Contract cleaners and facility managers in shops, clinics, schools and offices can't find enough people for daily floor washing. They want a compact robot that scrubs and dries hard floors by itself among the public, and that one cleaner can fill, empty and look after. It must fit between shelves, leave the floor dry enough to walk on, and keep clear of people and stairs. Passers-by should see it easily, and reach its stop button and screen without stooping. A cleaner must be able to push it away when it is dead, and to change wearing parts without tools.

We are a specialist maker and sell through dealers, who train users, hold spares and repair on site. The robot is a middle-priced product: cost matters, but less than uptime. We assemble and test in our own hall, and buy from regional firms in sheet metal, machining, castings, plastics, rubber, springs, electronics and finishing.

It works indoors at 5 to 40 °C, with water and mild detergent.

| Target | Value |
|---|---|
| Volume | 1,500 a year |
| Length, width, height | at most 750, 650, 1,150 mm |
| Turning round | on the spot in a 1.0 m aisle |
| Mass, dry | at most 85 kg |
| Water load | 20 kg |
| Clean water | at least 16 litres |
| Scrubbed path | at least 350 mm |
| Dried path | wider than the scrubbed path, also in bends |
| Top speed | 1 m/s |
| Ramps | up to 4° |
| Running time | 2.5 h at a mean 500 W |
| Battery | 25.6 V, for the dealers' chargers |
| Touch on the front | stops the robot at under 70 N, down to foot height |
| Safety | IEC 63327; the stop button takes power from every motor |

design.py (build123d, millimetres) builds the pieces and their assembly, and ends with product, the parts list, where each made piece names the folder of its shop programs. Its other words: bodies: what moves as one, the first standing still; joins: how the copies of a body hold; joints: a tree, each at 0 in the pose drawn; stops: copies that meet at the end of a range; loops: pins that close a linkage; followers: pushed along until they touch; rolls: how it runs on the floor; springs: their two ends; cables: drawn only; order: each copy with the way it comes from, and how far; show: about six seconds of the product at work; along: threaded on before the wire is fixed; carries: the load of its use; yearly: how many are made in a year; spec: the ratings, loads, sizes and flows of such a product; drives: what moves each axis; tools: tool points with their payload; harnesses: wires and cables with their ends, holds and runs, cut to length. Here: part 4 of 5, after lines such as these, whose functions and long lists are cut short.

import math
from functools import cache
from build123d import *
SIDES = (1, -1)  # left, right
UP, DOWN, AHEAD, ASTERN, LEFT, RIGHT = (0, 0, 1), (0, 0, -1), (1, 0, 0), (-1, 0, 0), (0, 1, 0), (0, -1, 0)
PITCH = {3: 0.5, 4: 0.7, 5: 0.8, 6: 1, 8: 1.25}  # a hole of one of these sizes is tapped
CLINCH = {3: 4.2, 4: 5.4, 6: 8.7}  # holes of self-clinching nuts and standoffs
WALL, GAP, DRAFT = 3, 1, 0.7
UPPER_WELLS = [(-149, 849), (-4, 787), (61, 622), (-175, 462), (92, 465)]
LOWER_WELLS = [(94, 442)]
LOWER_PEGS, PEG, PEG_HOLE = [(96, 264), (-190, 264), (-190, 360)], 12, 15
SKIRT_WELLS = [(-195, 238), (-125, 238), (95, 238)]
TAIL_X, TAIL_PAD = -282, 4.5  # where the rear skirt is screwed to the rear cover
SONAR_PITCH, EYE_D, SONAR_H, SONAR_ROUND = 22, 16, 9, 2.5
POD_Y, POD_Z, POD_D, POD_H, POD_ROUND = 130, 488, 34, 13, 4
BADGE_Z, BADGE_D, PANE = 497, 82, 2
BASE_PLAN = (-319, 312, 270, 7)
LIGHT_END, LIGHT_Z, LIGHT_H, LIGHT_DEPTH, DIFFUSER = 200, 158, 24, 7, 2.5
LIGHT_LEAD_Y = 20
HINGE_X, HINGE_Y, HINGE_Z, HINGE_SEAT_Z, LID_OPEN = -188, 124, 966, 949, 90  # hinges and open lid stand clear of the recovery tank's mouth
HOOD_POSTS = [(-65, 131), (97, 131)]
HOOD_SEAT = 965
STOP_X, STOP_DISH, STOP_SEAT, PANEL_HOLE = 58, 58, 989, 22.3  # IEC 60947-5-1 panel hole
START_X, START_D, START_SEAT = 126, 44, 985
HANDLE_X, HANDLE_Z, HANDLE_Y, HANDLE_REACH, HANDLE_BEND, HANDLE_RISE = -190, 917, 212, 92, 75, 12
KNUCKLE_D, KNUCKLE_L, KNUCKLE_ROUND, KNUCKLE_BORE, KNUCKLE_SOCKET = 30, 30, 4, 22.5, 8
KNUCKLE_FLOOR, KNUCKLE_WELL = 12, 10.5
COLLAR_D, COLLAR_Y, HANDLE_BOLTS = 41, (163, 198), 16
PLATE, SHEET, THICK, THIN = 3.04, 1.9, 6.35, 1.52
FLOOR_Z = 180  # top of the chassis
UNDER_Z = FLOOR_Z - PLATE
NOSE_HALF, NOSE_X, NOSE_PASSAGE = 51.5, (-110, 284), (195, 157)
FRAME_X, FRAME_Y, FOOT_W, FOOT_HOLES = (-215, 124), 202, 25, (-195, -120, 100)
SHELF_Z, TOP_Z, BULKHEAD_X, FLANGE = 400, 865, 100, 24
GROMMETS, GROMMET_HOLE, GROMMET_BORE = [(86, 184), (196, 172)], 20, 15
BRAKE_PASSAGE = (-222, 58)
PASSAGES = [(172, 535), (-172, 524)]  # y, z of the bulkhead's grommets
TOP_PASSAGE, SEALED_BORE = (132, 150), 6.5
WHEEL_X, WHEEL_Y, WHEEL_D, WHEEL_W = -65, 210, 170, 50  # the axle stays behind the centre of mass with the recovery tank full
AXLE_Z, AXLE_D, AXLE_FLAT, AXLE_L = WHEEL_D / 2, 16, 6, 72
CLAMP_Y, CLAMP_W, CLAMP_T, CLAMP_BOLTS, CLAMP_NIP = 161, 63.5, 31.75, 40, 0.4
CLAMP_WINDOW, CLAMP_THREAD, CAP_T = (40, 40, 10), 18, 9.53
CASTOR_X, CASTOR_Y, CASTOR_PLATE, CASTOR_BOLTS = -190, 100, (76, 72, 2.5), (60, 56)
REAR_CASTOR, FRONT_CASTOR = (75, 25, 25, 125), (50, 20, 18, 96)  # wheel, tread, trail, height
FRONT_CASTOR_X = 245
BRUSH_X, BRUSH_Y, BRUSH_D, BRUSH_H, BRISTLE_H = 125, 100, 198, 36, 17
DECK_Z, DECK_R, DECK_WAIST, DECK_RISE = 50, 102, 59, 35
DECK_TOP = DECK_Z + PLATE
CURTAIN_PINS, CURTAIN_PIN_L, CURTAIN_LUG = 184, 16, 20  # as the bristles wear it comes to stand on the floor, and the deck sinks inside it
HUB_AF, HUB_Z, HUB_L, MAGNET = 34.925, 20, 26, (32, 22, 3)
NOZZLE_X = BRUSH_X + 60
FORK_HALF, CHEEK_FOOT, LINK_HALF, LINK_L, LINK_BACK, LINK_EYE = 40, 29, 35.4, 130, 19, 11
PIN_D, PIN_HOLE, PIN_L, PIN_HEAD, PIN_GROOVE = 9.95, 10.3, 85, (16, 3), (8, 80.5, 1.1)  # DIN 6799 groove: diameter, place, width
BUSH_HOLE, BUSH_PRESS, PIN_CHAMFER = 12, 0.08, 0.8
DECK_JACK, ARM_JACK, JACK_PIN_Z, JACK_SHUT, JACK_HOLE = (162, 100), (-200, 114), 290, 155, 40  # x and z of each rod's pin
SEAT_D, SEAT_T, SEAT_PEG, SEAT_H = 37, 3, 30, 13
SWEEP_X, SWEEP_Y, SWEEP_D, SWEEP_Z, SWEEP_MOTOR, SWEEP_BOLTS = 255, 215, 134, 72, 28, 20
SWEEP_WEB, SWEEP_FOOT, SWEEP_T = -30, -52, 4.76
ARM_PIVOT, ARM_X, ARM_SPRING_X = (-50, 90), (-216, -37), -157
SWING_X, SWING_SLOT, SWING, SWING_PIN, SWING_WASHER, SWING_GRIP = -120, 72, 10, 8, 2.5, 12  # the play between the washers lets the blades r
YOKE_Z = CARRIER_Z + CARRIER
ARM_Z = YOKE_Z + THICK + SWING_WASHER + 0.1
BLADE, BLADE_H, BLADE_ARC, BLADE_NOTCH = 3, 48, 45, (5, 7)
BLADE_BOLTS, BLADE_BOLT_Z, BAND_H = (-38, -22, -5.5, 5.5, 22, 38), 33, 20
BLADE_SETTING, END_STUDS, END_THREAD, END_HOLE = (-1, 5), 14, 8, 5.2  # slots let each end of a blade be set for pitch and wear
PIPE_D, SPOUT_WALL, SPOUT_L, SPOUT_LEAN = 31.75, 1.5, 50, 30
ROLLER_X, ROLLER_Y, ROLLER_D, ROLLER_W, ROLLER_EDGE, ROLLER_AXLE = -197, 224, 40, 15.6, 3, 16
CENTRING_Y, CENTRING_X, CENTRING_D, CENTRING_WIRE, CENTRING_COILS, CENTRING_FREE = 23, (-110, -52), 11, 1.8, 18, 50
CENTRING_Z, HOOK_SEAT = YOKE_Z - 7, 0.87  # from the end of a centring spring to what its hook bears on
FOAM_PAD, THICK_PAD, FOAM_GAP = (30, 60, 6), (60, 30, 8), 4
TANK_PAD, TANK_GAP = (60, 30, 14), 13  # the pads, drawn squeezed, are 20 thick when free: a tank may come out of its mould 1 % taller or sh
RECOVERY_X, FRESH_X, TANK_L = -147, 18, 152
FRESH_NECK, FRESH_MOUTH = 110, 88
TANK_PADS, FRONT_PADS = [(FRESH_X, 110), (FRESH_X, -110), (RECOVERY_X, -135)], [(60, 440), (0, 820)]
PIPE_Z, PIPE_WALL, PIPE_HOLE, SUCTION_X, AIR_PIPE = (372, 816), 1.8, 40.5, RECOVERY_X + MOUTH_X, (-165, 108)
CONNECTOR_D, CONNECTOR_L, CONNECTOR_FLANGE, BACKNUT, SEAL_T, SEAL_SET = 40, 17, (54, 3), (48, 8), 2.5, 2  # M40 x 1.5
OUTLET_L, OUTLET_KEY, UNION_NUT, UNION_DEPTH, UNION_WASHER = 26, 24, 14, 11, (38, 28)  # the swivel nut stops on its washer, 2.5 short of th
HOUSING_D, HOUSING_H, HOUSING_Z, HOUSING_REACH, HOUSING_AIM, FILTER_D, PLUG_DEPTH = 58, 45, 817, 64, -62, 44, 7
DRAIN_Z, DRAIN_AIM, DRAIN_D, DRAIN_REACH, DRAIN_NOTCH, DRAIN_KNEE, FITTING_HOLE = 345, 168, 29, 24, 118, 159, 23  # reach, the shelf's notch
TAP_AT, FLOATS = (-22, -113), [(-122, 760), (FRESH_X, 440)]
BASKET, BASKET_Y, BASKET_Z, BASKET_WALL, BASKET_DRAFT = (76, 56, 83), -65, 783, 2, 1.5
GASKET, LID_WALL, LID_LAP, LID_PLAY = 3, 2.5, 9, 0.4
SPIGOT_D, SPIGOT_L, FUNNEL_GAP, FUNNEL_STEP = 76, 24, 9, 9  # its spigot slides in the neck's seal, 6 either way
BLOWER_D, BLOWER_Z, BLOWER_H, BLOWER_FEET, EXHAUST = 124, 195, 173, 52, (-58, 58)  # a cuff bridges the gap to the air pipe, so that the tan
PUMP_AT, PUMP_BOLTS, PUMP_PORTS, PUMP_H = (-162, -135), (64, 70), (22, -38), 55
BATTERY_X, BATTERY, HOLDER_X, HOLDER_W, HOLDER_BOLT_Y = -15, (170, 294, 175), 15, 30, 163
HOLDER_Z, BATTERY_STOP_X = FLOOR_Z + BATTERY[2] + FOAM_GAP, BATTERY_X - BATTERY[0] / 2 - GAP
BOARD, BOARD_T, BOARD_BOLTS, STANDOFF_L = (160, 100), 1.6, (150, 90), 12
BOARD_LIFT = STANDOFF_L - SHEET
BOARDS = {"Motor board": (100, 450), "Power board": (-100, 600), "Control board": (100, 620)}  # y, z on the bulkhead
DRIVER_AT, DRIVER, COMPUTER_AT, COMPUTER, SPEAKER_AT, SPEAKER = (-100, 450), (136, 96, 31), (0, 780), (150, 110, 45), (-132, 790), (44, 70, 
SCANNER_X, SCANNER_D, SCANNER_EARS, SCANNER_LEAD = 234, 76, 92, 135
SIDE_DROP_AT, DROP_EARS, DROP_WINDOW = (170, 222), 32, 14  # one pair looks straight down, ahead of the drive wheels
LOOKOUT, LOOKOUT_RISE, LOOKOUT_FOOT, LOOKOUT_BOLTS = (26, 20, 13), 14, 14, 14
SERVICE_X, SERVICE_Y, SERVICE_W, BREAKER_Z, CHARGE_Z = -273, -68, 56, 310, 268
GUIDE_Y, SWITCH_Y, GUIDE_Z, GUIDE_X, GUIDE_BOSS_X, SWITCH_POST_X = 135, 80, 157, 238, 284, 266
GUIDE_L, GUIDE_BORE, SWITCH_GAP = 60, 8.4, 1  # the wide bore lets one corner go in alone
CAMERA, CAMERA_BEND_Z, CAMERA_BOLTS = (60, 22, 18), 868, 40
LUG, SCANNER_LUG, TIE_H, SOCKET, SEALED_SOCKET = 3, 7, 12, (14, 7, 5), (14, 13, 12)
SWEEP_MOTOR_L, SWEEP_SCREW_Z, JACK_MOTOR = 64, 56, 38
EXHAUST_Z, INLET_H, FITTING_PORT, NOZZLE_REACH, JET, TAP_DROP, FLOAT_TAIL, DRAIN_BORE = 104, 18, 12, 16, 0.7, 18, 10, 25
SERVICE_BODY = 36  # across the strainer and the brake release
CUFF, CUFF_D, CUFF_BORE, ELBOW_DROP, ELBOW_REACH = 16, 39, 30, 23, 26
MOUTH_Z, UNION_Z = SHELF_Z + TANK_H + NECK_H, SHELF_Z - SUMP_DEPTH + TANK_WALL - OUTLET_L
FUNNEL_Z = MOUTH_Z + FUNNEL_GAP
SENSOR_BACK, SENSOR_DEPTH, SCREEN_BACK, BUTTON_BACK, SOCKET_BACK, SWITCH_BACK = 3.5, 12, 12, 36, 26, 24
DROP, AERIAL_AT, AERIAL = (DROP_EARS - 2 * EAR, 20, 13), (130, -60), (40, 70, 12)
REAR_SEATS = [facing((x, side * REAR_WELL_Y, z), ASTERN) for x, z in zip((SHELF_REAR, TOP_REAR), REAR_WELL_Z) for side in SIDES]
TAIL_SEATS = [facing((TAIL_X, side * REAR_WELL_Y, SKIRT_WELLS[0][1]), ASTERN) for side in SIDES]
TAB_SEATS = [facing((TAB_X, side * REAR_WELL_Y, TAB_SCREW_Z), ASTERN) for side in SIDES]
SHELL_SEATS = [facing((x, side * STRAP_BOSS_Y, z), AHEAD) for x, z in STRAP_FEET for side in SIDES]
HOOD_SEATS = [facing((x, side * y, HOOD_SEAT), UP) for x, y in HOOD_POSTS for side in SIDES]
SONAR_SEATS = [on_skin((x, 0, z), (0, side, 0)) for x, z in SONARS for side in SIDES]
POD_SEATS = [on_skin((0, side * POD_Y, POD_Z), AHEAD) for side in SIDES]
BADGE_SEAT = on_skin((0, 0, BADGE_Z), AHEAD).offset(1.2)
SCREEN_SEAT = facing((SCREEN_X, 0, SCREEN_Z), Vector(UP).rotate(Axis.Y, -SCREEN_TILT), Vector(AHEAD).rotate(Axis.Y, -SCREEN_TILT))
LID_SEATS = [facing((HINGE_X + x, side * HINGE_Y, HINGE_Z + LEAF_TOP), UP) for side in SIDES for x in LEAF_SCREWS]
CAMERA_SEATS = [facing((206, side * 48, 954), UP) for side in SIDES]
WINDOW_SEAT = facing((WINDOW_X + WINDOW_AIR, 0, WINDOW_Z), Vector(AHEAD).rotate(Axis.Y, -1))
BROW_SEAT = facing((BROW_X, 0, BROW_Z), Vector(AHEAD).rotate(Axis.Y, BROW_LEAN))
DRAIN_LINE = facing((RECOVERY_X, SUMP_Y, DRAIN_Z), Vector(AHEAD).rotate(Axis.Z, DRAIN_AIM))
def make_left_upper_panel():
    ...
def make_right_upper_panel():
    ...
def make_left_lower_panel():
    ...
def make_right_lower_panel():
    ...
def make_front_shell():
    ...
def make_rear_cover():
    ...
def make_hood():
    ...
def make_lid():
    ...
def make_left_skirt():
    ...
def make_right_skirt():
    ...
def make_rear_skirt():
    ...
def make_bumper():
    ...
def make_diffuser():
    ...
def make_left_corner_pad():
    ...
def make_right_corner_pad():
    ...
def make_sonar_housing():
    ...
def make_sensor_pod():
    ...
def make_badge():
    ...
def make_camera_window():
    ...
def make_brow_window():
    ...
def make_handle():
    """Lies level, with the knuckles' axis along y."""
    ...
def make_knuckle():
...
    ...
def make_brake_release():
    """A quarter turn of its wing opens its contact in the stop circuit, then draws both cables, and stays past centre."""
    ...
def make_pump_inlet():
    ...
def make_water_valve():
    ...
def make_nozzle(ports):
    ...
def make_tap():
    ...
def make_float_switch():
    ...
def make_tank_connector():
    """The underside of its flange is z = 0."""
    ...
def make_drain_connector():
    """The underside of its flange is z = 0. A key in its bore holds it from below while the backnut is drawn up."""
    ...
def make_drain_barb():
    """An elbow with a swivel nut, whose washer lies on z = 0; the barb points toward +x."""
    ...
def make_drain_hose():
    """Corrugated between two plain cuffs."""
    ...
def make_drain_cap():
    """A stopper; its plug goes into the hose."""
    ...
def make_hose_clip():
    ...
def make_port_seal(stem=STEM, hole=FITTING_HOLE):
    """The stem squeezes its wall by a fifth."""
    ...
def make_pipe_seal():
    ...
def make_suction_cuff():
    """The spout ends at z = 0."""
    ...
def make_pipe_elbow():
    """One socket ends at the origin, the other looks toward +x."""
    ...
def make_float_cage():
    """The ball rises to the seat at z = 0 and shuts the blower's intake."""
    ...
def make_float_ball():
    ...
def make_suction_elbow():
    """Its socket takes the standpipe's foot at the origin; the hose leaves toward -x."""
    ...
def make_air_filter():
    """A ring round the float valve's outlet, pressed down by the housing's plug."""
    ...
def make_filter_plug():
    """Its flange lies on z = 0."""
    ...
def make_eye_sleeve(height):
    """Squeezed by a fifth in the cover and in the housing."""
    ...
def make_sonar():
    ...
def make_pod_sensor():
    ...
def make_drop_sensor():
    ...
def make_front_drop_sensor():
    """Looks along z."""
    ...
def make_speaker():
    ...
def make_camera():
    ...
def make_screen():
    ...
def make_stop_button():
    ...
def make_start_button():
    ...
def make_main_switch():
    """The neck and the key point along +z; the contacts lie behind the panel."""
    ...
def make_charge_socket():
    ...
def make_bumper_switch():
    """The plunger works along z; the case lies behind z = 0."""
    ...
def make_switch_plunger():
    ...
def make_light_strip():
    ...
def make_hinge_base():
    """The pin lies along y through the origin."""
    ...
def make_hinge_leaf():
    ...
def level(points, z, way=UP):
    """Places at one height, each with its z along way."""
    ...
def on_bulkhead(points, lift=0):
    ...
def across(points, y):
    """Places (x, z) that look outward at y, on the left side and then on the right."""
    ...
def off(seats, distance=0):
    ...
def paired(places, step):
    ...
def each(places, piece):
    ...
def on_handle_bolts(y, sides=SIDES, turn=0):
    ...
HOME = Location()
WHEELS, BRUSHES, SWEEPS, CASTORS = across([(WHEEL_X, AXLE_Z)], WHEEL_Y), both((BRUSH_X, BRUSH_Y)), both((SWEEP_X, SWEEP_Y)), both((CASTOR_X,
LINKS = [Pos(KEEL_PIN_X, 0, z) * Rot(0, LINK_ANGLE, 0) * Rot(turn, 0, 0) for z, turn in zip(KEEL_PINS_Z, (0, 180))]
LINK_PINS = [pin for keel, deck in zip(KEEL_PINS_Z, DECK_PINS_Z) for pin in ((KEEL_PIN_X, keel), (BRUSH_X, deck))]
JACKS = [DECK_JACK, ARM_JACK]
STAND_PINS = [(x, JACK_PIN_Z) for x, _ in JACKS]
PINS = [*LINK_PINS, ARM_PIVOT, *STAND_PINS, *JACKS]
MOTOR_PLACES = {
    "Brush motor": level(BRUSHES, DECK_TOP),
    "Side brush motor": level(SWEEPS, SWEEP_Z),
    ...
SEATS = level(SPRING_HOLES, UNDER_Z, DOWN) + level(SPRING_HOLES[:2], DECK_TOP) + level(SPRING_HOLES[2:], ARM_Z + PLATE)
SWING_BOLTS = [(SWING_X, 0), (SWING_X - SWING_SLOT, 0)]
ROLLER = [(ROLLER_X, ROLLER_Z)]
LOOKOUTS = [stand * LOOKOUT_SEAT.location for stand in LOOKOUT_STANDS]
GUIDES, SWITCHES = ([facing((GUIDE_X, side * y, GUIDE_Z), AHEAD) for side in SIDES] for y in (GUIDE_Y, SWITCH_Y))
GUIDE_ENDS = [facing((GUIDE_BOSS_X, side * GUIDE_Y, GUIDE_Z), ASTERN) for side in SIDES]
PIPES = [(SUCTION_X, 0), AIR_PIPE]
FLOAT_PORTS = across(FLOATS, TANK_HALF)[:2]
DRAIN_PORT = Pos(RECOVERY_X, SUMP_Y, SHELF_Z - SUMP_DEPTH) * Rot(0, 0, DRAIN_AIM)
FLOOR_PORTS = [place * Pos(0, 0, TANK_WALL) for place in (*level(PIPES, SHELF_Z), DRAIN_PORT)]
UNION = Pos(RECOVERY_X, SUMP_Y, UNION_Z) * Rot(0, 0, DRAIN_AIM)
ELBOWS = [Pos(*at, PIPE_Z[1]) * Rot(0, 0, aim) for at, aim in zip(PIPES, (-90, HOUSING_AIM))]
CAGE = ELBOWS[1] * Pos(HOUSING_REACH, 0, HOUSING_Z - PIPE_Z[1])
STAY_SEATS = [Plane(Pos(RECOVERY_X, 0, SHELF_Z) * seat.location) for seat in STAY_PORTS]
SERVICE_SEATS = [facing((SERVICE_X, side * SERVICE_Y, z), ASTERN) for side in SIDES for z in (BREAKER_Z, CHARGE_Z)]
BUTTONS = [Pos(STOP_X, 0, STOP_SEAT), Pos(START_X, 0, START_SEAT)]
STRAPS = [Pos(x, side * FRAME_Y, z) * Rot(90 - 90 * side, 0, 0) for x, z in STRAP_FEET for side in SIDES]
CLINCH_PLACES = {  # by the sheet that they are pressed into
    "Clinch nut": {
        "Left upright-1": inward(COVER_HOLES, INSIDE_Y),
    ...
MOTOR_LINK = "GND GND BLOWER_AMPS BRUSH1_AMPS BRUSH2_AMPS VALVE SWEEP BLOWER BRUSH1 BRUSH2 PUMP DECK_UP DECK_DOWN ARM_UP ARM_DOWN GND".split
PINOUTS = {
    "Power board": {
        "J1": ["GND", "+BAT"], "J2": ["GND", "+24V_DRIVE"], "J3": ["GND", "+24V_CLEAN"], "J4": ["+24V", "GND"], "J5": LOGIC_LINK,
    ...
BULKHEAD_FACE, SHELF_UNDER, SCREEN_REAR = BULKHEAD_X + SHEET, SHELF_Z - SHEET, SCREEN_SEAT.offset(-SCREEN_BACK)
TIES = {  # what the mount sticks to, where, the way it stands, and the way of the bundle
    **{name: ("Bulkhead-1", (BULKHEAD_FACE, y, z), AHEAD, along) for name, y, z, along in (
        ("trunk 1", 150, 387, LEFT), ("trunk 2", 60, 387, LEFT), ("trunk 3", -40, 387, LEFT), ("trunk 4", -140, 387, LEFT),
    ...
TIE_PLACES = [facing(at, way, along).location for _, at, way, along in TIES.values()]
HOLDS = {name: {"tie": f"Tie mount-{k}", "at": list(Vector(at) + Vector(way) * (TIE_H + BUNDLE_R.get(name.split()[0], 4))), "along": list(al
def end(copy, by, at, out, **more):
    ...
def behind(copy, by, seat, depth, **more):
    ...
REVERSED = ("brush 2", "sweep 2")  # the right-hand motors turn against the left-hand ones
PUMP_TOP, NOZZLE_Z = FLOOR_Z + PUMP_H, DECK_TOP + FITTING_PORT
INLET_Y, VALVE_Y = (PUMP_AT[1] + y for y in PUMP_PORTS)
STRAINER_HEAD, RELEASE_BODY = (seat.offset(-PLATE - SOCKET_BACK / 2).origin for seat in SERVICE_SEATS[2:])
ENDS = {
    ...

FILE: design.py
    "valve": end("Water valve-1", "spade 4.8", (PUMP_AT[0], VALVE_Y, PUMP_TOP + 50), UP, pitch=10),
    "light": end("Light strip-1", "JST PH 2", (BASE_PLAN[1] - LIGHT_DEPTH, LIGHT_LEAD_Y, LIGHT_Z), ASTERN),
    "stop": end("Stop button-1", "JST XH 4", (STOP_X, 0, STOP_SEAT - BUTTON_BACK), DOWN),
    "start": end("Start button-1", "JST PH 2", (START_X, 0, START_SEAT - BUTTON_BACK), DOWN),
    "screen": behind("Touch screen-1", "USB-C", SCREEN_REAR, 0),
    "scanner": end("Laser scanner-1", "lead", Vector(SCANNER_X, 0, FLOOR_Z + 12) + Vector(SCANNER_D / 2, 0).rotate(Axis.Z, SCANNER_LEAD), Vector(AHEAD).rotate(Axis.Z, SCANNER_LEAD)),
    "aerial": end("Aerial-1", "lead", (AERIAL_AT[0], AERIAL_AT[1] + AERIAL[1] / 2, TOP_Z + AERIAL[2] / 2), LEFT),
    "speaker": end("Speaker-1", "lead", (BULKHEAD_FACE + SPEAKER[2] / 2, SPEAKER_AT[0], SPEAKER_AT[1] - SPEAKER[1] / 2), DOWN),
    "tap": end("Tap-1", "fitting", (TAP_AT[0] - 14, TAP_AT[1], SHELF_Z - TAP_DROP), ASTERN),
    **{name: end("Strainer-1", "fitting", STRAINER_HEAD + Vector(out) * SERVICE_BODY / 2, out) for name, out in (("strainer inlet", UP), ("strainer outlet", RIGHT))},
    "pump inlet": end("Pump inlet-1", "fitting", (PUMP_AT[0], INLET_Y, PUMP_TOP + INLET_H), UP),
    "valve outlet": end("Water valve-1", "fitting", (PUMP_AT[0] + 22, VALVE_Y, PUMP_TOP + FITTING_PORT), AHEAD),
    "tee inlet": end("Water tee-1", "fitting", (NOZZLE_X, -BRUSH_Y - NOZZLE_REACH, NOZZLE_Z), RIGHT),
    "tee outlet": end("Water tee-1", "fitting", (NOZZLE_X, NOZZLE_REACH - BRUSH_Y, NOZZLE_Z), LEFT),
    "elbow": end("Water elbow-1", "fitting", (NOZZLE_X, BRUSH_Y - NOZZLE_REACH, NOZZLE_Z), RIGHT),
}


def through_floor(k, side, way=DOWN):
    x, y = GROMMETS[k]
    return [[x, side * y, FLOOR_Z + way[2] * step] for step in (-14, 14)]


def through_bulkhead(k):
    return [[BULKHEAD_X + step, *PASSAGES[k]] for step in (14, -6)]


def through_keel(side, way):
    x, z = NOSE_PASSAGE
    return [[x, side * NOSE_HALF + way[1] * step, z] for step in (-14, 14)]


def board_nets(plug):
    board, ref = plug.split()
    return PINOUTS[f"{board.title()} board"][ref]


def wires(plug, first, to, size, amps, colours=("red", "black")):
    """Single wires from a board's plug, from its pin first on, to pins 1, 2, ... of another end."""
    pins = (2, 1) if to in REVERSED else range(1, len(colours) + 1)
    return [[board_nets(plug)[first + k - 1], f"{plug}.{first + k}", f"{to}.{pin}", f"{size} {colour}", amps] for k, (pin, colour) in enumerate(zip(pins, colours))]


def cable(kind, d, start, to, cores=(), **more):
    return {"kind": kind, "d": d, "from": start, "to": to, **({"cores": [[net, str(k), str(k), colour, amps] for k, (net, colour, amps) in enumerate(cores, 1)]} if cores else {}), **more}


def harness(name, after, runs, leads=(), cables=(), threaded=(), cover=None):
    """Housings named as threaded are crimped on once their wires are through the grommets."""
    stations = {station: None for run in runs for station in run if isinstance(station, str)}
    return {
        "name": name,
        "after": after,
        "ends": {key: {**ENDS[key], **({"fitted_in_place": True} if key in threaded else {})} for key in stations if key in ENDS},
        "holds": {key: HOLDS[key] for key in stations if key in HOLDS},
        "runs": [{"via": run, "cover": cover} if cover and (run[0] in HOLDS or run is runs[0]) else run for run in runs],
        "wires": [wire for lead in leads for wire in wires(*lead)],
        "cables": list(cables),
    }


# Rails, 36 A in all, from the 25.6 V pack with its own 50 A fuse and protection circuit, through the main switch (Supply harness):
#   +24V_DRIVE, 14 A, 20 A fuse, relay K1: wheel driver, and from it both hub motors with their brakes and encoders (Wheel cables)
#   +24V_CLEAN, 20 A, 25 A fuse, relay K2: motor board; MOSFETs for blower 10 A (15 A fuse) and brushes 2 x 4 A (7 A fuses) (Motor harness)
#   +24V_SMALL, 3 A fuse, on the motor board: MOSFETs for side brushes, pump and valve (Motor harness)
#   +24V_LIFT, 5 A fuse, on the motor board: DRV8871 bridges for the actuators, 2 x 1.5 A (Motor harness)
#   +24V, 5 A fuse: computer, and by its USB ports the scanner, cameras and screen (Data and Lid harnesses); the two converters
#   +24V_STOP, 2 A fuse: through the brake release's contact, which opens while the brakes are held off (Supply harness), to the stop button.
#     One of its contacts feeds the coils of K1 and K2 and the precharge switch, the other the wheel driver's safe-torque-off input (Lid harness, Stop link)
#   +12V, 2 A: light strip (Base harness)
#   +5V, 2 A: control board, and on its inputs the sonars, drop sensors, floats and bumper switches (Base and Body harnesses)
MINUS_FIRST, SIGNALS = ("black", "red"), ("red", "black", "yellow", "green", "blue", "white")
CAN = [("CANH", "yellow", 0.1), ("CANL", "green", 0.1), ("GND", "black", 0.1)]


def hub_cores(k):
    phases = [(f"{phase}{k}", f"{colour} 1 mm2", 7) for phase, colour in zip("UVW", SIGNALS[2:])]
    return phases + [(f"{net}{k}", colour, 0.4) for net, colour in zip(("SENSOR_PLUS", "SENSOR_MINUS", "HALL_A", "HALL_B", "HALL_C", "ENC_A", "ENC_B", "BRAKE_PLUS", "BRAKE_MINUS"), (*SIGNALS, "grey", "orange", "brown"))]


HARNESSES = [
    harness("Water inlet", "Suction elbow-1", [["tap", 155, [-72, -90, 372], "inlet 1", 110, "inlet 2", 115, "strainer inlet"]], cables=[cable("PU hose 6x4", 6, "tap", "strainer inlet")]),
    harness("Pump feed", "Suction elbow-1", [["strainer outlet", 240, [-255, 0, 325], [-232, -38, 322], "pump inlet"]], cables=[cable("PU hose 6x4", 6, "strainer outlet", "pump inlet")]),
    harness("Water feed", "Water valve-1", [["valve outlet", 100, "water 1", 172, "water 2", 325, [165, -166, 222], *through_floor(1, -1), [205, -185, 100], "tee inlet"]], cables=[cable("PU hose 6x4", 6, "valve outlet", "tee inlet")]),
    harness("Water bridge", "@deck", [["tee outlet", 180, [NOZZLE_X + 2, 0, 80], "elbow"]], cables=[cable("PU hose 6x4", 6, "tee outlet", "elbow")]),
    {
        **harness(
            "Supply harness", "Unit screw-1",
            [
                ["main switch", 180, "supply 1", 130, "supply middle", 120, "supply 2", 85, "supply 3", 80, "supply 4", 125, "power J1"],
                ["supply 1", 110, "pack"], ["supply 2", 90, "pack data"], ["supply 2", 195, [170, -165, 420], "pack bus"],
                ["release", 150, [-228, 55, 300], "release 1", 130, "release 2", 148, "release 3", 66, "supply middle"], ["supply 4", 190, "power J8"],
            ],
            cables=[cable("3x0.25 screened cable", 4, "pack data", "pack bus", CAN)],
        ),
        "wires": [
            ["+PACK", "pack.2", "main switch.1", "AWG10 silicone red", 36], ["+BAT", "main switch.2", "power J1.2", "AWG10 silicone red", 36], ["GND", "pack.1", "power J1.1", "AWG10 silicone black", 36],
            *wires("power J8", 1, "release", "AWG24", 0.3, ("orange", "brown")),
        ],
    },
    {
        **harness("Charge lead", "Unit screw-1", [["charge socket", 190, "charge 1", 110, "charge"]]),
        "wires": [[net, f"charge socket.{k}", f"charge.{k}", f"AWG14 silicone {colour}", 12] for k, (net, colour) in enumerate(zip(("GND", "+CHARGE"), MINUS_FIRST), 1)],
    },
    harness("Drive feed", "Unit screw-1", [["power J2", 120, "driver supply"]], [("power J2", 1, "driver supply", "AWG12 silicone", 14, MINUS_FIRST)]),
    harness("Stop link", "Unit screw-1", [["power J7", 100, "driver stop"]], [("power J7", 1, "driver stop", "AWG24", 0.02, ("orange", "brown"))]),
    harness("Cleaning feed", "Unit screw-1", [["power J3", 195, "motor J1"]], [("power J3", 1, "motor J1", "AWG12 silicone", 20, MINUS_FIRST)]),
    harness("Logic link", "Unit screw-1", [["power J5", 85, "control J1"]], [("power J5", 1, "control J1", "AWG24", 1, ("orange", *SIGNALS, "grey", "brown"))]),
    harness("Motor link", "Unit screw-1", [["control J2", 210, "motor J7"]], [("control J2", 1, "motor J7", "AWG28", 0.1, ["black" if net == "GND" else "grey" for net in MOTOR_LINK])], cover="braid"),
    harness(
        "Motor harness", "Unit screw-1",
        [
            ["left drop", 112, "trunk 1", 95, "trunk 2", 105, "trunk 3", 105, "trunk 4", 115, "right drop"],
            ["motor J5", 100, "trunk 1"], ["motor J6", 55, "trunk 1"], ["motor J2", 120, "trunk 2"], ["motor J3", 120, "trunk 2"], ["motor J4", 125, "trunk 2"],
            ["left drop", 265, *through_floor(1, 1), "sweep 1"], ["right drop", 265, *through_floor(1, -1), "sweep 2"],
            ["trunk 2", 250, [200, 80, 290], "brush 1"], ["trunk 3", 255, [200, -90, 290], "brush 2"], ["trunk 2", 145, "actuator 1"],
            ["trunk 3", 100, [100, -60, 366], "shelf 1", 145, "shelf 2", 165, "actuator 2"], ["shelf 2", 190, "pump"], ["shelf 2", 190, "valve"], ["shelf 2", 240, [-112, 0, 310], [-110, 80, 270], "blower"],
        ],
        [
            ("motor J2", 1, "blower", "AWG16 silicone", 10, MINUS_FIRST), ("motor J3", 1, "brush 1", "AWG18 silicone", 4), ("motor J4", 1, "brush 2", "AWG18 silicone", 4),
            *[(plug, 2 * k + 1, to, "AWG22", amps) for plug, loads in (("motor J5", ("sweep 1", "sweep 2", "actuator 1")), ("motor J6", ("pump", "valve", "actuator 2"))) for k, (to, amps) in enumerate(zip(loads, (0.6, 0.3, 1.5)))],
        ],
        cover="braid",
    ),
    *[harness(f"Wheel cable {k}", "Unit screw-1", [run], cables=[cable("3x1+9x0.14 motor cable", 7, run[0], run[-1], hub_cores(k))], threaded=run[:1]) for k, run in enumerate((
        ["left outlet", 215, [175, -70, 405], [120, -40, 358], "cross 1", 125, "cross 2", 125, "left axle", 348, *through_floor(0, 1), "wheel 1"],
        ["right outlet", 230, [175, -125, 405], [125, -165, 345], "right axle", 348, *through_floor(0, -1), "wheel 2"],
    ), 1)],
    harness(
        "Base harness", "Unit screw-1",
        [
            ["control J3", 90, "base 1"], ["base 1", 345, [135, 190, 390], [128, 188, 230], "base 2", 145, *through_floor(1, 1), "base 3", 120, *through_keel(1, RIGHT), "base middle"],
            ["base middle", 120, *through_keel(-1, RIGHT), "base 4", 145, *through_floor(1, -1, UP), "base 5", 145, "base 6", 125, "base 7", 165, [-200, -195, 192], "drop 6"],
            ["base 2", 200, [170, 176, 200], [150, 166, 200], "base 8", 125, "base 9", 165, [-200, 195, 192], "drop 5"],
            ["base 2", 115, [176, 160, 194], "left lookout", 65, "drop 1"], ["base 5", 120, [176, -160, 194], "right lookout", 65, "drop 2"], ["base 2", 45, "drop 3"], ["base 5", 45, [168, -192, 194], "drop 4"],
            ["base 3", 95, "bumper 1"], ["base 4", 95, "bumper 2"], ["base middle", 165, [197, 20, 159], [220, 36, 158], [265, 25, 158], "light"],
        ],
        [*[("control J3", 3 * k + 1, f"drop {k + 1}", "AWG26", 0.05, SIGNALS[:3]) for k in range(len(LOOKOUT_STANDS + DROPS))], *[("control J3", 17 + 2 * k, f"bumper {k}", "AWG26", 0.01, ("blue", "black")) for k in (1, 2)], ("control J3", 23, "light", "AWG26", 0.5)],
        cover="braid",
    ),
    harness(
        "Body harness", "@top plate",
        [
            ["control J4", 90, "sonars 1"], ["control J5", 150, "sonars 1"], ["sonars 1", 100, "sonars 2", 160, "sonars 3", 110, *through_bulkhead(1), "right side", 120, "sonar 2"],
            ["sonars 1", 115, *through_bulkhead(0), "left side 1", 95, "left side 2", 135, "left side 3", 186, "float 1"], ["left side 1", 120, "sonar 1"], ["left side 1", 115, "float 2"],
            ["sonars 1", 170, "sonar 3"], ["sonars 1", 215, "sonar 5"], ["sonars 3", 170, "sonar 4"], ["sonars 3", 215, "sonar 6"],
        ],
        [*[("control J5" if k < 2 else "control J4", 4 * (k if k < 2 else k - 2) + 1, f"sonar {k + 1}", "AWG26", 0.03, SIGNALS[:4]) for k in range(6)], *[("control J5", 7 + 2 * k, f"float {k}", "AWG26", 0.01, ("white", "black")) for k in (1, 2)]],
        cover="braid",
    ),
    harness(
        "Data harness", "Unit screw-1",
        [["scanner", 340, [186, 47, 240], [150, 30, 370], "data 1", 145, "data 2", 90, "scanner port"], ["driver bus", 137, "data 1"], ["control J8", 210, [160, 18, 600], "data 1"]],
        cables=[cable("3x0.25 screened cable", 4, "control J8", "driver bus", CAN), cable("USB cable", 3.5, "scanner port", "scanner", amps=0.6)],
    ),
    harness(
        "Lid harness", "@top plate",
        [
            ["data 3", 105, "data 4", 85, "data 5", 95, "data 6", 130, [*TOP_PASSAGE, TOP_Z - 10], [*TOP_PASSAGE, TOP_Z + 14], "top 1", 115, "top 2", 124, "top 3", 230, [-195, 120, 932], [-200, 80, 942], "lid 1", 70, "lid 2"],
            ["power J6", 100, "data 3"], ["control J6", 100, "data 4"], ["data 6", 95, "screen port"], ["lid 1", 100, "screen"], ["lid 2", 110, "stop"], ["lid 2", 180, "start"],
        ],
        [("power J6", 1, "stop", "AWG22", 0.3, ("red", "brown", "red", "orange")), ("control J6", 1, "start", "AWG26", 0.01, ("white", "black"))],
        [cable("USB cable", 3.5, "screen port", "screen", amps=0.8)],
        cover="braid",
    ),
    harness("Computer feed", "Unit screw-1", [["power J4", 115, "computer supply"]], [("power J4", 1, "computer supply", "AWG20", 1.5)]),
    harness("Computer bus", "Unit screw-1", [["control J7", 155, "computer bus"]], cables=[cable("3x0.14 screened cable", 3.6, "control J7", "computer bus", CAN)]),
    *[harness(f"Camera lead {k}", "@top plate", [[f"camera port {k}", length, [185, 110, 835], f"camera {k}"]], cables=[cable("USB cable", 3.5, f"camera port {k}", f"camera {k}", amps=0.4)]) for k, length in ((1, 260), (2, 260))],
    harness("Aerial lead", "@top plate", [["aerial", 195, [175, 60, 862], "aerial port"]], cables=[cable("coax", 2.8, "aerial", "aerial port")]),
    harness("Speaker lead", "Unit screw-1", [["speaker", 70, "audio"]], cables=[cable("2x0.14 cable", 2.6, "speaker", "audio", [("SPEAKER_PLUS", "red", 0.8), ("SPEAKER_MINUS", "black", 0.8)])]),
]


if __name__ == "__main__":
    assembly = Compound(
        children=[
            HOME * make_chassis(),  # Chassis-1
            HOME * make_nose_keel(),  # Nose keel-1
            *each(level([*both(*GROMMETS), BRAKE_PASSAGE], FLOOR_Z) + across([NOSE_PASSAGE], NOSE_HALF), make_grommet(PLATE)),  # Grommet
            *each(level(both((WHEEL_X, CLAMP_Y)), AXLE_Z), make_axle_clamp()),  # Axle clamp
            *each(level(CLAMP_HOLES, FLOOR_Z), make_cap_screw(8, 16)),  # Clamp screw
            *each(level(both((WHEEL_X, CLAMP_Y)), AXLE_Z - AXLE_FLAT), make_axle_cap()),  # Axle cap
            *each(level(CLAMP_HOLES, AXLE_Z - AXLE_FLAT - CAP_T, DOWN), make_cap_screw(8, 25)),  # Axle cap screw
            *each(WHEELS, make_wheel_stator()),  # Wheel stator
            *each(WHEELS, make_wheel_rotor()),  # Wheel rotor
            *each(WHEELS, make_tyre()),  # Tyre
            *each(level(CASTORS, 0), make_castor_bracket()),  # Castor bracket
            *each(level(HAT_HOLES, UNDER_Z - PLATE, DOWN), make_button_screw(5, 6)),  # Castor bracket screw
            *each(level(CASTORS, REAR_CASTOR[3]), make_castor_plate(REAR_CASTOR)),  # Castor plate
            *each(level(CASTORS, REAR_CASTOR[3]), make_castor_fork(REAR_CASTOR)),  # Castor fork
            *each(level(CASTORS, REAR_CASTOR[3]), make_castor_wheel(REAR_CASTOR)),  # Castor wheel
            *each(level(both(*pattern(CASTORS[0], CASTOR_BOLTS)), REAR_CASTOR[3] - CASTOR_PLATE[2], DOWN), make_button_screw(6, 10)),  # Castor screw
            Pos(FRONT_CASTOR_X, 0, FRONT_CASTOR[3]) * make_castor_plate(FRONT_CASTOR),  # Front castor plate-1
            Pos(FRONT_CASTOR_X, 0, FRONT_CASTOR[3]) * make_castor_fork(FRONT_CASTOR),  # Front castor fork-1
            Pos(FRONT_CASTOR_X, 0, FRONT_CASTOR[3]) * make_castor_wheel(FRONT_CASTOR),  # Front castor wheel-1
            *each(level(FRONT_CASTOR_HOLES, FRONT_CASTOR[3] - CASTOR_PLATE[2], DOWN), make_button_screw(6, 10)),  # Front castor screw
            HOME * make_left_keel(),  # Left keel-1
            HOME * make_right_keel(),  # Right keel-1
            *each(level(KEEL_HOLES, UNDER_Z - PLATE, DOWN), make_button_screw(5, 6)),  # Keel screw
            *each(LINKS, make_deck_link()),  # Deck link
            *each(across(LINK_PINS[:2], LINK_HALF), make_flanged_bush()),  # Lower link bush
            *each(across(LINK_PINS[2:], LINK_HALF), make_flanged_bush()),  # Upper link bush
            *each(across(PINS, FORK_HALF)[len(PINS) :], make_pivot_pin()),  # Pivot pin
            *each([place * Rot(0, 0, 90) for place in across(PINS, PIN_GROOVE[1] - FORK_HALF + 0.05)[: len(PINS)]], make_e_clip()),  # Pin clip
            *each([Pos(x, 0, 0) * Rot(0, 0, turn) for x, _ in JACKS for turn in (0, 180)], make_actuator_stand()),  # Actuator stand
            *each(level(STAND_HOLES, FLOOR_Z + PLATE), make_button_screw(5, 6)),  # Stand screw
            *each(MOTOR_PLACES["Actuator"], make_actuator()),  # Actuator
            *each([Pos(x, 0, z) for x, z in JACKS], make_actuator_rod()),  # Actuator rod
            *each(across(STAND_PINS, 10.4), sleeve(16, 10.4, 26)),  # Actuator spacer
            *each(across([ARM_JACK], LINK_HALF + 0.1), sleeve(16, 10.4, 4)),  # Arm spacer
            HOME * make_deck(),  # Deck-1
            HOME * make_splash_curtain(),  # Splash curtain-1
            *each(level(CURTAIN_HOLES, DECK_TOP), make_shoulder_screw(CURTAIN_PIN_L)),  # Curtain bolt
            *each(level(CURTAIN_HOLES, DECK_Z, DOWN), make_lock_nut()),  # Curtain nut
            HOME * make_deck_tower(),  # Deck tower-1
            *each(level(TOWER_HOLES, DECK_Z, DOWN), make_button_screw(5, 6)),  # Tower screw
            *each(MOTOR_PLACES["Brush motor"], make_brush_motor()),  # Brush motor
            *each(MOTOR_PLACES["Brush motor"], make_brush_shaft()),  # Brush shaft
            *each(level(MOTOR_HOLES, DECK_Z, DOWN), make_button_screw(5, 10)),  # Brush motor screw
            *each(level(BRUSHES, HUB_Z), make_brush_hub()),  # Brush hub
            *each(level(BRUSHES, HUB_Z, DOWN), sleeve(17, 6.4, 3)),  # Hub washer
            *each(level(BRUSHES, HUB_Z - 3, DOWN), make_button_screw(6, 12)),  # Hub screw
            *each(level(BRUSHES, 0), make_disc_brush()),  # Disc brush
            *each(level(BRUSHES, HUB_Z, DOWN), sleeve(*MAGNET)),  # Brush magnet
            Pos(NOZZLE_X, BRUSH_Y, DECK_TOP) * make_nozzle([RIGHT]),  # Water elbow-1
            Pos(NOZZLE_X, -BRUSH_Y, DECK_TOP) * make_nozzle([LEFT, RIGHT]),  # Water tee-1
            *each(SEATS, make_spring_seat()),  # Spring seat
            *each([seat * Pos(0, 0, SEAT_H) for seat in SEATS], make_button_screw(5, 16)),  # Seat screw
            *each(level(SPRING_HOLES[:2], DECK_TOP + SEAT_T), make_deck_spring()),  # Deck spring
            *each([Pos(x, y, SWEEP_Z) * Rot(0, 0, turn) for (x, y), turn in zip(SWEEPS, (0, 180))], make_side_brush_bracket()),  # Side brush bracket
            *each(level(SWEEP_HOLES, UNDER_Z - SWEEP_T, DOWN), make_button_screw(5, 8)),  # Side bracket screw
            *each(MOTOR_PLACES["Side brush motor"], make_side_brush_motor()),  # Side brush motor
            *each(MOTOR_PLACES["Side brush motor"], make_side_brush_shaft()),  # Side brush shaft
            *each(paired(level(SWEEPS, SWEEP_Z - SWEEP_T, DOWN), (SWEEP_BOLTS, 0)), make_button_screw(3, 10)),  # Side motor screw
            *each(level(SWEEPS, 0), make_side_brush()),  # Side brush
            *each(level(both((SWEEP_X + 10.5, SWEEP_Y)), SWEEP_SCREW_Z, AHEAD), make_flat_thumb_screw()),  # Side brush screw
            HOME * make_squeegee_arm(),  # Squeegee arm-1
            *each(across([ARM_PIVOT], LINK_HALF), make_flanged_bush()),  # Arm bush
            Pos(ARM_SPRING_X, 0, ARM_Z + PLATE + SEAT_T) * make_arm_spring(),  # Arm spring-1
            HOME * make_yoke(),  # Yoke-1
            SPOUT_SEAT.location * make_spout(),  # Spout-1
            SPOUT_SEAT.offset(SPOUT_L).location * make_suction_cuff(),  # Suction cuff-1
            *each(level(SWING_BOLTS, ARM_Z, DOWN), make_shoulder_screw(SWING_GRIP)),  # Swing bolt
            *each(level(SWING_BOLTS, ARM_Z, DOWN), sleeve(24, 8.2, SWING_WASHER)),  # Upper swing washer
            *each(level(SWING_BOLTS, ARM_Z - SWING_GRIP), sleeve(24, 8.2, SWING_WASHER)),  # Lower swing washer
            *each(level(SWING_BOLTS, ARM_Z + PLATE), make_lock_nut()),  # Swing nut
            *each(level(both((CENTRING_X[1] + 2, CENTRING_Y)), ARM_Z, DOWN), make_spring_post(ARM_Z - CENTRING_Z)),  # Arm post
            *each(level(both((CENTRING_X[0] - 2, CENTRING_Y)), YOKE_Z, DOWN), make_spring_post(YOKE_Z - CENTRING_Z)),  # Yoke post
            *each(level(both((CENTRING_X[0] + HOOK_SEAT, CENTRING_Y)), CENTRING_Z, AHEAD), make_centring_spring()),  # Centring spring
            HOME * make_squeegee_carrier(),  # Squeegee carrier-1
            *each(level(KNOB_HOLES, YOKE_Z + THICK), make_thumb_screw()),  # Squeegee knob
            HOME * make_front_blade(),  # Front blade-1
            HOME * make_rear_blade(),  # Rear blade-1
            *each(off(CARRIER_ENDS), make_end_blade()),  # End blade
            *each(paired(off(CARRIER_ENDS), (END_STUDS, 0)), make_blade_stud()),  # End blade stud
            HOME * make_front_band(),  # Front band-1
            HOME * make_rear_band(),  # Rear band-1
            *each(off([radial(angle, FRONT_BLADE_R - THIN, way=-1) for angle in BLADE_BOLTS]), make_button_screw(5, 45)),  # Blade bolt
            *each(off([radial(angle, REAR_BLADE_R + BLADE + THIN) for angle in BLADE_BOLTS]), make_knurled_nut()),  # Blade nut
            HOME * make_left_roller_bracket(),  # Left roller bracket-1
            HOME * make_right_roller_bracket(),  # Right roller bracket-1
            *each(level(both(*BRACKET_HOLES), YOKE_Z + PLATE), make_button_screw(5, 12)),  # Roller bracket screw
            *each(across(ROLLER, ROLLER_Y + 0.2), make_roller()),  # Roller
            *each(across(ROLLER, ROLLER_Y), make_roller_axle()),  # Roller axle
            *each(across(ROLLER, ROLLER_Y + ROLLER_AXLE), make_flat_knurled_nut()),  # Roller hand nut
            *each([place * Rot(180, 0, 0) for place in across(ROLLER, ROLLER_Y - PLATE)], make_lock_nut()),  # Roller nut
            Pos(BATTERY_X, 0, FLOOR_Z) * make_battery(),  # Battery-1
            HOME * make_battery_stop(),  # Battery stop-1
            *each(level(BATTERY_STOP_HOLES, FLOOR_Z + PLATE), make_button_screw(5, 6)),  # Battery stop screw
            HOME * make_battery_holder(),  # Battery holder-1
            *each(level(both((HOLDER_X, 105)), HOLDER_Z, DOWN), cased(FOAM_PAD, radius=2)),  # Foam pad
            *each(level(HOLDER_HOLES, FLOOR_Z + SHEET), make_button_screw(5, 6)),  # Holder screw

            *each([HOME, Pos(0, -2 * SERVICE_Y)], make_service_bracket()),  # Service bracket
            *each(level(SERVICE_HOLES, FLOOR_Z + PLATE), make_button_screw(4, 6)),  # Service bracket screw
            SERVICE_SEATS[0].offset(-PLATE).location * make_main_switch(),  # Main switch-1
            SERVICE_SEATS[1].location * make_charge_socket(),  # Charge socket-1
            SERVICE_SEATS[2].offset(-PLATE).location * make_strainer(),  # Strainer-1
            SERVICE_SEATS[3].offset(-PLATE).location * make_brake_release(),  # Brake release-1
            *each([*off(SERVICE_SEATS[:1]), *off(SERVICE_SEATS[1:2], -PLATE - 4), *[place * Pos(0, 0, -WALL - 4) for place in BUTTONS], *off(SERVICE_SEATS[2:])], hexagon(26, 4, 22)),  # Panel nut
            *each(MOTOR_PLACES["Blower"], make_blower()),  # Blower
            *each(level(BLOWER_HOLES, FLOOR_Z), make_buffer()),  # Blower buffer
            *each(level(BLOWER_HOLES, UNDER_Z, DOWN), make_button_screw(5, 8)),  # Buffer screw
            Pos(*EXHAUST_AT, FLOOR_Z) * sleeve(42, PIPE_D - 0.4, BLOWER_Z + EXHAUST_Z - FLOOR_Z - 6),  # Silencer-1
            Pos(*EXHAUST_AT, UNDER_Z) * make_exhaust_baffle(),  # Exhaust baffle-1
            *each(level(BAFFLE_HOLES, UNDER_Z - SHEET, DOWN), make_button_screw(4, 6)),  # Baffle screw
            Pos(*AIR_PIPE, (BLOWER_Z + BLOWER_H + PIPE_Z[0]) / 2 - CUFF) * sleeve(CUFF_D, CUFF_BORE, 2 * CUFF),  # Hose cuff-1
            *each(MOTOR_PLACES["Pump"], make_pump()),  # Pump
            *each(level(PUMP_HOLES, FLOOR_Z + LUG), make_button_screw(4, 6)),  # Pump screw
            Pos(PUMP_AT[0], PUMP_AT[1] + PUMP_PORTS[0], FLOOR_Z + PUMP_H) * make_pump_inlet(),  # Pump inlet-1
            Pos(PUMP_AT[0], PUMP_AT[1] + PUMP_PORTS[1], FLOOR_Z + PUMP_H) * make_water_valve(),  # Water valve-1
            HOME * make_left_upright(),  # Left upright-1
            HOME * make_right_upright(),  # Right upright-1
            HOME * make_shelf(),  # Shelf-1
            HOME * make_bulkhead(),  # Bulkhead-1
            HOME * make_frame_brace(),  # Frame brace-1
            *each([place for places in CLINCH_PLACES["Clinch nut"].values() for place in places], make_clinch_nut(4)),  # Clinch nut
            *each([place for places in CLINCH_PLACES["Large clinch nut"].values() for place in places], make_clinch_nut(6)),  # Large clinch nut
            *each(on_bulkhead(PASSAGES), make_grommet(SHEET)),  # Frame grommet
            Pos(*TOP_PASSAGE, TOP_Z) * make_grommet(SHEET, bore=SEALED_BORE),  # Sealing grommet-1
            *each(level(FRAME_HOLES, FLOOR_Z + SHEET), make_button_screw(6, 10)),  # Frame screw
            *each(on_bulkhead(BOARD_HOLES, -SHEET), sleeve(CLINCH[3], 3, STANDOFF_L)),  # Board standoff
            *each(on_bulkhead([BOARDS["Motor board"]], BOARD_LIFT), make_board()),  # Motor board
            *each(on_bulkhead([BOARDS["Power board"]], BOARD_LIFT), make_board()),  # Power board
            *each(on_bulkhead([BOARDS["Control board"]], BOARD_LIFT), make_board()),  # Control board
            *each(on_bulkhead(BOARD_HOLES, BOARD_LIFT + BOARD_T), make_button_screw(3, 6)),  # Board screw
            *each(on_bulkhead([DRIVER_AT]), make_wheel_driver()),  # Wheel driver
            *each(on_bulkhead([COMPUTER_AT]), make_computer()),  # Computer
            *each(on_bulkhead([SPEAKER_AT]), make_speaker()),  # Speaker
            *each(on_bulkhead(UNIT_HOLES, LUG), make_button_screw(4, 8)),  # Unit screw
            Pos(SCANNER_X, 0, FLOOR_Z) * make_scanner(),  # Laser scanner-1
            *each(level(SENSOR_HOLES[:2], FLOOR_Z + SCANNER_LUG), make_button_screw(3, 10)),  # Scanner screw
            *each(DROPS, make_drop_sensor()),  # Drop sensor
            *each(paired([place * Pos(0, 0, LUG) for place in DROPS], (DROP_EARS, 0)), make_button_screw(3, 6)),  # Drop sensor screw
            *each(LOOKOUT_STANDS, make_drop_sensor_bracket()),  # Drop sensor bracket
            *each(level(LOOKOUT_HOLES, FLOOR_Z + SHEET), make_button_screw(4, 6)),  # Sensor bracket screw
            *each(LOOKOUTS, make_front_drop_sensor()),  # Front drop sensor
            *each(paired([place * Pos(0, 0, -SHEET) * Rot(180, 0, 0) for place in LOOKOUTS], (LOOKOUT_BOLTS, 0)), make_button_screw(3, 6)),  # Front sensor screw
            *each(TIE_PLACES, make_tie_mount()),  # Tie mount
            *each([place * Rot(180, 0, 0) for place in on_bulkhead(FRONT_PADS, -SHEET)], cased(THICK_PAD, radius=2)),  # Thick foam pad
            Pos(RECOVERY_X, 0, SHELF_Z) * make_recovery_tank(),  # Recovery tank-1
            Pos(FRESH_X, 0, SHELF_Z) * make_fresh_tank(),  # Fresh tank-1
            *each(FLOOR_PORTS, make_pipe_seal()),  # Pipe seal
            *each([place * Pos(0, 0, SEAL_SET) for place in FLOOR_PORTS[:2]], make_tank_connector()),  # Tank connector
            FLOOR_PORTS[2] * Pos(0, 0, SEAL_SET) * make_drain_connector(),  # Drain connector-1
            *each([*level(PIPES, SHELF_Z, DOWN), DRAIN_PORT * Rot(180, 0, 0)], hexagon(*BACKNUT, CONNECTOR_D)),  # Backnut
            HOME * make_pipe_stay(),  # Pipe stay-1
            HOME * make_basket_rest(),  # Basket rest-1
            *each(off(STAY_SEATS), sleeve(15, 5.3, 1.5)),  # Stay washer
            *each(off(STAY_SEATS, 1.5), make_button_screw(5, 10)),  # Stay screw
            *each(level(PIPES, PIPE_Z[0]), make_standpipe()),  # Standpipe
            Pos(SUCTION_X, 0, PIPE_Z[0]) * make_suction_elbow(),  # Suction elbow-1
            Pos(SUCTION_X, BASKET_Y, BASKET_Z) * make_basket(),  # Basket-1
            *each(ELBOWS, make_pipe_elbow()),  # Pipe elbow
            CAGE * make_filter_housing(),  # Filter housing-1
            CAGE * make_float_cage(),  # Float cage-1
            CAGE * make_float_ball(),  # Float ball-1
            CAGE * Pos(0, 0, LID_WALL) * make_air_filter(),  # Air filter-1
            CAGE * Pos(0, 0, HOUSING_H) * make_filter_plug(),  # Filter plug-1
            *each([*FLOAT_PORTS, *level([TAP_AT], SHELF_Z, DOWN)], make_port_seal()),  # Port seal
            *each(FLOAT_PORTS, make_float_switch()),  # Float switch
            Pos(*TAP_AT, SHELF_Z) * make_tap(),  # Tap-1
            UNION * sleeve(*UNION_WASHER, SEAL_T),  # Union washer-1
            UNION * make_drain_barb(),  # Drain barb-1
            HOME * make_drain_hose(),  # Drain hose-1
            DRAIN_LINE.offset(DRAIN_REACH + 5).location * sleeve(DRAIN_D + 1.4, DRAIN_D - 0.2, 8),  # Hose clamp-1
            CAP_SEAT.location * make_drain_cap(),  # Drain cap-1
            CLIP_SEAT.location * make_hose_clip(),  # Hose clip-1
            Pos(RECOVERY_X, 0, MOUTH_Z) * make_lid_gasket(),  # Lid gasket-1
            Pos(RECOVERY_X, 0, MOUTH_Z + GASKET) * make_recovery_lid(),  # Recovery lid-1
            Pos(FRESH_X, 0, MOUTH_Z) * make_port_seal(SPIGOT_D, FRESH_MOUTH),  # Funnel gasket-1
            Pos(FRESH_X, 0, FUNNEL_Z) * make_funnel(),  # Funnel-1
            *each(level(FUNNEL_HOLES, TOP_Z - SHEET, DOWN), make_tapping_screw(22)),  # Funnel screw
            Pos(FRESH_X, 0, FUNNEL_Z + LID_WALL) * make_filler_cap(),  # Filler cap-1
            HOME * make_top_plate(),  # Top plate-1
            *each(level(TANK_PADS, TOP_Z - SHEET, DOWN), cased(TANK_PAD, radius=2)),  # Tank pad
            *each(across(TOP_HOLES, FRAME_Y), make_button_screw(4, 6)),  # Top plate screw
            HOME * make_left_handle_ear(),  # Left handle ear-1
            HOME * make_right_handle_ear(),  # Right handle ear-1
            *each(level(both(*EAR_HOLES), TOP_Z - SHEET, DOWN), make_button_screw(5, 6)),  # Ear screw
            *each(level(both(*HOOD_POSTS), TOP_Z), make_standoff(4, 8, HOOD_SEAT - TOP_Z)),  # Hood post
            Pos(*AERIAL_AT, TOP_Z) * cased(AERIAL, radius=8),  # Aerial-1
            HOME * make_left_skirt(),  # Left skirt-1
            HOME * make_right_skirt(),  # Right skirt-1
            HOME * make_left_corner_pad(),  # Left corner pad-1
            HOME * make_right_corner_pad(),  # Right corner pad-1
            *each(across(SKIRT_WELLS, FRAME_Y + WALL), make_cap_screw(4, 8)),  # Skirt screw
            HOME * make_bumper(),  # Bumper-1
            HOME * make_light_strip(),  # Light strip-1
            HOME * make_diffuser(),  # Diffuser-1
            *each(off(GUIDE_ENDS), make_insert()),  # Bumper insert
            *each(off(GUIDE_ENDS), make_shoulder_screw(GUIDE_L)),  # Guide bolt
            *each(off(GUIDES), make_bumper_spring()),  # Bumper spring
            *each(off(GUIDES, -PLATE), make_guide_bush()),  # Guide bush
            *each(level(both((GUIDE_X, (GUIDE_Y + SWITCH_Y) / 2)), UNDER_Z), make_bumper_bracket()),  # Bumper bracket
            *each(level(GUIDE_HOLES, FLOOR_Z), make_button_screw(5, 6)),  # Bumper bracket screw
            *each(off(SWITCHES, -PLATE), make_bumper_switch()),  # Bumper switch
            *each(off(SWITCHES, SWITCH_POST_X - SWITCH_GAP - GUIDE_X), make_switch_plunger()),  # Switch plunger
            *each(off(SWITCHES), hexagon(15, 3, BUSH_HOLE)),  # Switch nut
            HOME * make_front_shell(),  # Front shell-1
            *each(STRAPS, make_shell_strap()),  # Shell strap
            *each([place * Rot(180, 0, 0) for place in off(SHELL_SEATS, -SHEET)], make_tapping_screw()),  # Shell screw
            *each(across(STRAP_HOLES, FRAME_Y + SHEET), make_button_screw(4, 6)),  # Strap screw
            BADGE_SEAT.location * make_badge(),  # Badge-1
            HOME * make_left_upper_panel(),  # Left upper panel-1
            HOME * make_right_upper_panel(),  # Right upper panel-1
            *each(across(LOWER_PEGS, FRAME_Y), make_grommet(SHEET, PEG_HOLE, PEG - 1)),  # Peg grommet
            HOME * make_left_lower_panel(),  # Left lower panel-1
            HOME * make_right_lower_panel(),  # Right lower panel-1
            *each(across(UPPER_WELLS + LOWER_WELLS, FRAME_Y + WALL), make_cap_screw(4, 8)),  # Panel screw
            *each(off(SONAR_SEATS, 0.05), make_sonar_housing()),  # Sonar housing
            *each(off(SONAR_SEATS), make_sonar()),  # Sonar
            *each(paired(off(SONAR_SEATS), (0, SONAR_PITCH)), make_eye_sleeve(SONAR_H)),  # Sonar sleeve
            *each(off(POD_SEATS, 0.05), make_sensor_pod()),  # Sensor pod
            *each(off(POD_SEATS), make_pod_sensor()),  # Front sonar
            *each(off(POD_SEATS), make_eye_sleeve(POD_H)),  # Front sonar sleeve
            HOME * make_rear_cover(),  # Rear cover-1
            HOME * make_rear_skirt(),  # Rear skirt-1
            *each([place * Rot(180, 0, 0) for place in off(TAIL_SEATS, -TAIL_PAD)], make_tapping_screw()),  # Rear skirt screw
            *each(off(REAR_SEATS + TAB_SEATS, WALL), make_cap_screw(4, 8)),  # Rear cover screw
            HOME * make_hood(),  # Hood-1
            *each(off(HOOD_SEATS, WALL), make_cap_screw(4, 10)),  # Hood screw
            HOME * make_camera_bracket(),  # Camera bracket-1
            *each([place * Rot(180, 0, 0) for place in off(CAMERA_SEATS, -SHEET)], make_tapping_screw()),  # Camera bracket screw
            *each(off(CAMERA_PLANES), make_camera()),  # Depth camera
            *each(paired([place * Rot(180, 0, 0) for place in off(CAMERA_PLANES, -SHEET)], (CAMERA_BOLTS, 0)), make_button_screw(3, 6)),  # Camera screw
            WINDOW_SEAT.offset(-PANE).location * make_camera_window(),  # Camera window-1
            BROW_SEAT.offset(-PANE).location * make_brow_window(),  # Brow window-1
            *each([handle_seat(side * COLLAR_Y[0]).location for side in SIDES], make_collar()),  # Collar
            *each([handle_seat(side * COLLAR_Y[1]).location for side in SIDES], make_knuckle()),  # Knuckle
            Pos(HANDLE_X, 0, HANDLE_Z) * Rot(0, HANDLE_RISE, 0) * make_handle(),  # Handle-1
            *each(on_handle_bolts(COLLAR_Y[1] + KNUCKLE_FLOOR), make_cap_screw(6, 55)),  # Handle screw
            *each(on_handle_bolts(COLLAR_Y[1] + KNUCKLE_L), make_blanking_plug()),  # Knuckle plug
            HOME * make_lid(),  # Lid-1
            *each(level(both((HINGE_X, HINGE_Y)), HINGE_Z), make_hinge_base()),  # Hinge base
            *each(level(both((HINGE_X, HINGE_Y)), HINGE_Z), make_hinge_leaf()),  # Hinge leaf
            *each(off(LID_SEATS, WALL), make_cap_screw(4, 8)),  # Leaf screw
            *each(level(both(*HINGE_HOLES), HINGE_SEAT_Z + LUG), make_button_screw(4, 6)),  # Hinge screw
            BUTTONS[0] * make_stop_button(),  # Stop button-1
            BUTTONS[1] * make_start_button(),  # Start button-1
            SCREEN_SEAT.location * make_screen(),  # Touch screen-1
        ]
    )


# ======== The product ========


def every(name, *numbers):
    """Copies of a piece: the first so many, or those from one number to another."""
    first, last = numbers if len(numbers) == 2 else (1, numbers[0])
    return [f"{name}-{k}" for k in range(first, last + 1)]


def of(k, *names):
    """Copy k of each piece."""
    return [f"{name}-{k}" for name in names]


def bought(name, material, finish, grams, *threads, **more):
    return {"bought": name, "material": material, "finish": finish, "grams": grams, **({"threads": list(threads)} if threads else {}), **more}


def thread(male, d, start, end, at=(0, 0), pitch=None):
    return {"male": male, "d": d, "pitch": pitch or PITCH[d], "from": [*at, start], "to": [*at, end]}


def put(copies, way, travel):
    return {"put": [copies] if isinstance(copies, str) else copies, "from": list(way), "travel": travel}


def put_each(name, ways, travel, first=1):
    return [put(f"{name}-{k}", way, travel) for k, way in enumerate(ways, first)]


def put_sides(name, count, travel):
    """The left half of the copies from the left, the others from the right."""
    return [put(every(name, count // 2), LEFT, travel), put(every(name, count // 2 + 1, count), RIGHT, travel)]


def group(name, first, *steps):
    return {"group": name, "steps": [{"put": [first]}, *steps]}


def stick_mounts(*hosts):
    """The tie mounts on these copies; those that stand one way, on one side of the shelf, in one step."""
    ways = {}
    for k, (host, at, way, _) in enumerate(TIES.values(), 1):
        if host in hosts:
            ways.setdefault((tuple(way), Vector(at).Z > SHELF_Z), []).append(f"Tie mount-{k}")
    return [put(mounts, way, 30) for (way, _), mounts in ways.items()]


CLINCHED = [(f"{name}-{k}", host, place.z_axis.direction) for name, hosts in CLINCH_PLACES.items() for k, (host, place) in enumerate(((host, place) for host in hosts for place in hosts[host]), 1)]


def clinch(sheet):
    """A sheet's clinch nuts and standoffs, those that stand one way in one step."""
    ways = {}
    for copy, host, way in CLINCHED:
        if host == sheet:
            ways.setdefault(ASTERN if "standoff" in copy else tuple(round(v) for v in way), []).append(copy)
    return [put(copies, way, 15) for way, copies in ways.items()]


def with_nuts(sheet):
    return group(f"{sheet} with nuts", sheet, *clinch(sheet))


def pinned(*numbers):
    return [put([f"Pivot pin-{k}" for k in numbers], RIGHT, PIN_L + 2), put([f"Pin clip-{k}" for k in numbers], DOWN, 14)]


def joint(name, on, moves, at, axis, limits=None, kind="hinge", **more):
    return {"name": name, "type": kind, "on": on, "moves": moves, "at": list(at), "axis": list(axis), **({"range": list(limits)} if limits else {}), **more}


def midships(point):
    return point[0], 0, point[1]


STEEL, STAINLESS, ALUMINIUM, ACETAL = "mild steel S235", "stainless steel 304", "aluminium 6061-T6", "acetal (POM)"
WHITE, GREY, BLACK, RUBBER, ZINC = "#ecebe4 plastic", "#85868a plastic", "black plastic", "black rubber", "zinc steel"
MADE = {
    ("ABS", WHITE): ["Front shell", "Left upper panel", "Right upper panel", "Left lower panel", "Right lower panel", "Rear cover", "Sonar housing", "Sensor pod"],
    ("ABS", GREY): ["Hood", "Lid", "Left skirt", "Right skirt", "Rear skirt"],
    ("PC-ABS", GREY): ["Bumper"],
    ("PC", "#12a5ff plastic"): ["Diffuser"],
    ("TPE", "#8f9094 plastic"): ["Left corner pad", "Right corner pad"],
    ("acrylic", "#1b1c20 plastic"): ["Badge", "Camera window", "Brow window"],
    ("HDPE", "#2c2e31 plastic"): ["Recovery tank", "Fresh tank"],
    ("PP", "#4a4d52 plastic"): ["Filler cap", "Basket"],
    ("ABS", "#4a4d52 plastic"): ["Recovery lid", "Funnel", "Filter housing"],
    ("PVC", "grey plastic"): ["Standpipe"],
    ("foam", RUBBER): ["Lid gasket"],
    ("rubber EPDM", RUBBER): ["Splash curtain"],
    ("rubber NR", RUBBER): ["Front blade", "Rear blade", "End blade"],
    (ACETAL, BLACK): ["Collar", "Guide bush", "Spring seat"],
    (ACETAL, GREY): ["Roller"],
    (ALUMINIUM, "aluminium"): ["Axle clamp", "Squeegee carrier"],
    (STEEL, "#cfcfcb paint"): ["Handle", "Knuckle"],
    (STEEL, "black paint"): ["Chassis", "Nose keel", "Left upright", "Right upright", "Shelf", "Bulkhead", "Frame brace", "Top plate", "Castor bracket", "Side brush bracket"],
    (STEEL, ZINC): ["Axle cap", "Left handle ear", "Right handle ear", "Shell strap", "Battery holder", "Battery stop", "Service bracket", "Camera bracket", "Bumper bracket", "Actuator stand", "Exhaust baffle", "Drop sensor bracket"],
    (STAINLESS, "stainless steel"): ["Left keel", "Right keel", "Deck", "Deck tower", "Deck link", "Pivot pin", "Squeegee arm", "Yoke", "Spout", "Front band", "Rear band", "Left roller bracket", "Right roller bracket", "Pipe stay", "Basket rest"],
    ("stainless steel 430", "stainless steel"): ["Brush hub"],
    ("spring steel", ZINC): ["Deck spring", "Arm spring", "Centring spring", "Bumper spring"],
    ("FR4", "green plastic"): list(BOARDS),
}

HUB_MOTOR = "brushless hub motor 24 V 150 W, 170 x 50, with encoder, and spring-applied brake with cable release"
CASTOR, SPRUNG_CASTOR = "swivel castor 50 x 20, polyurethane, 60 kg", "sprung swivel castor 75 x 25, polyurethane, 80 kg, preload 90 N, 8 N/mm, travel 12"
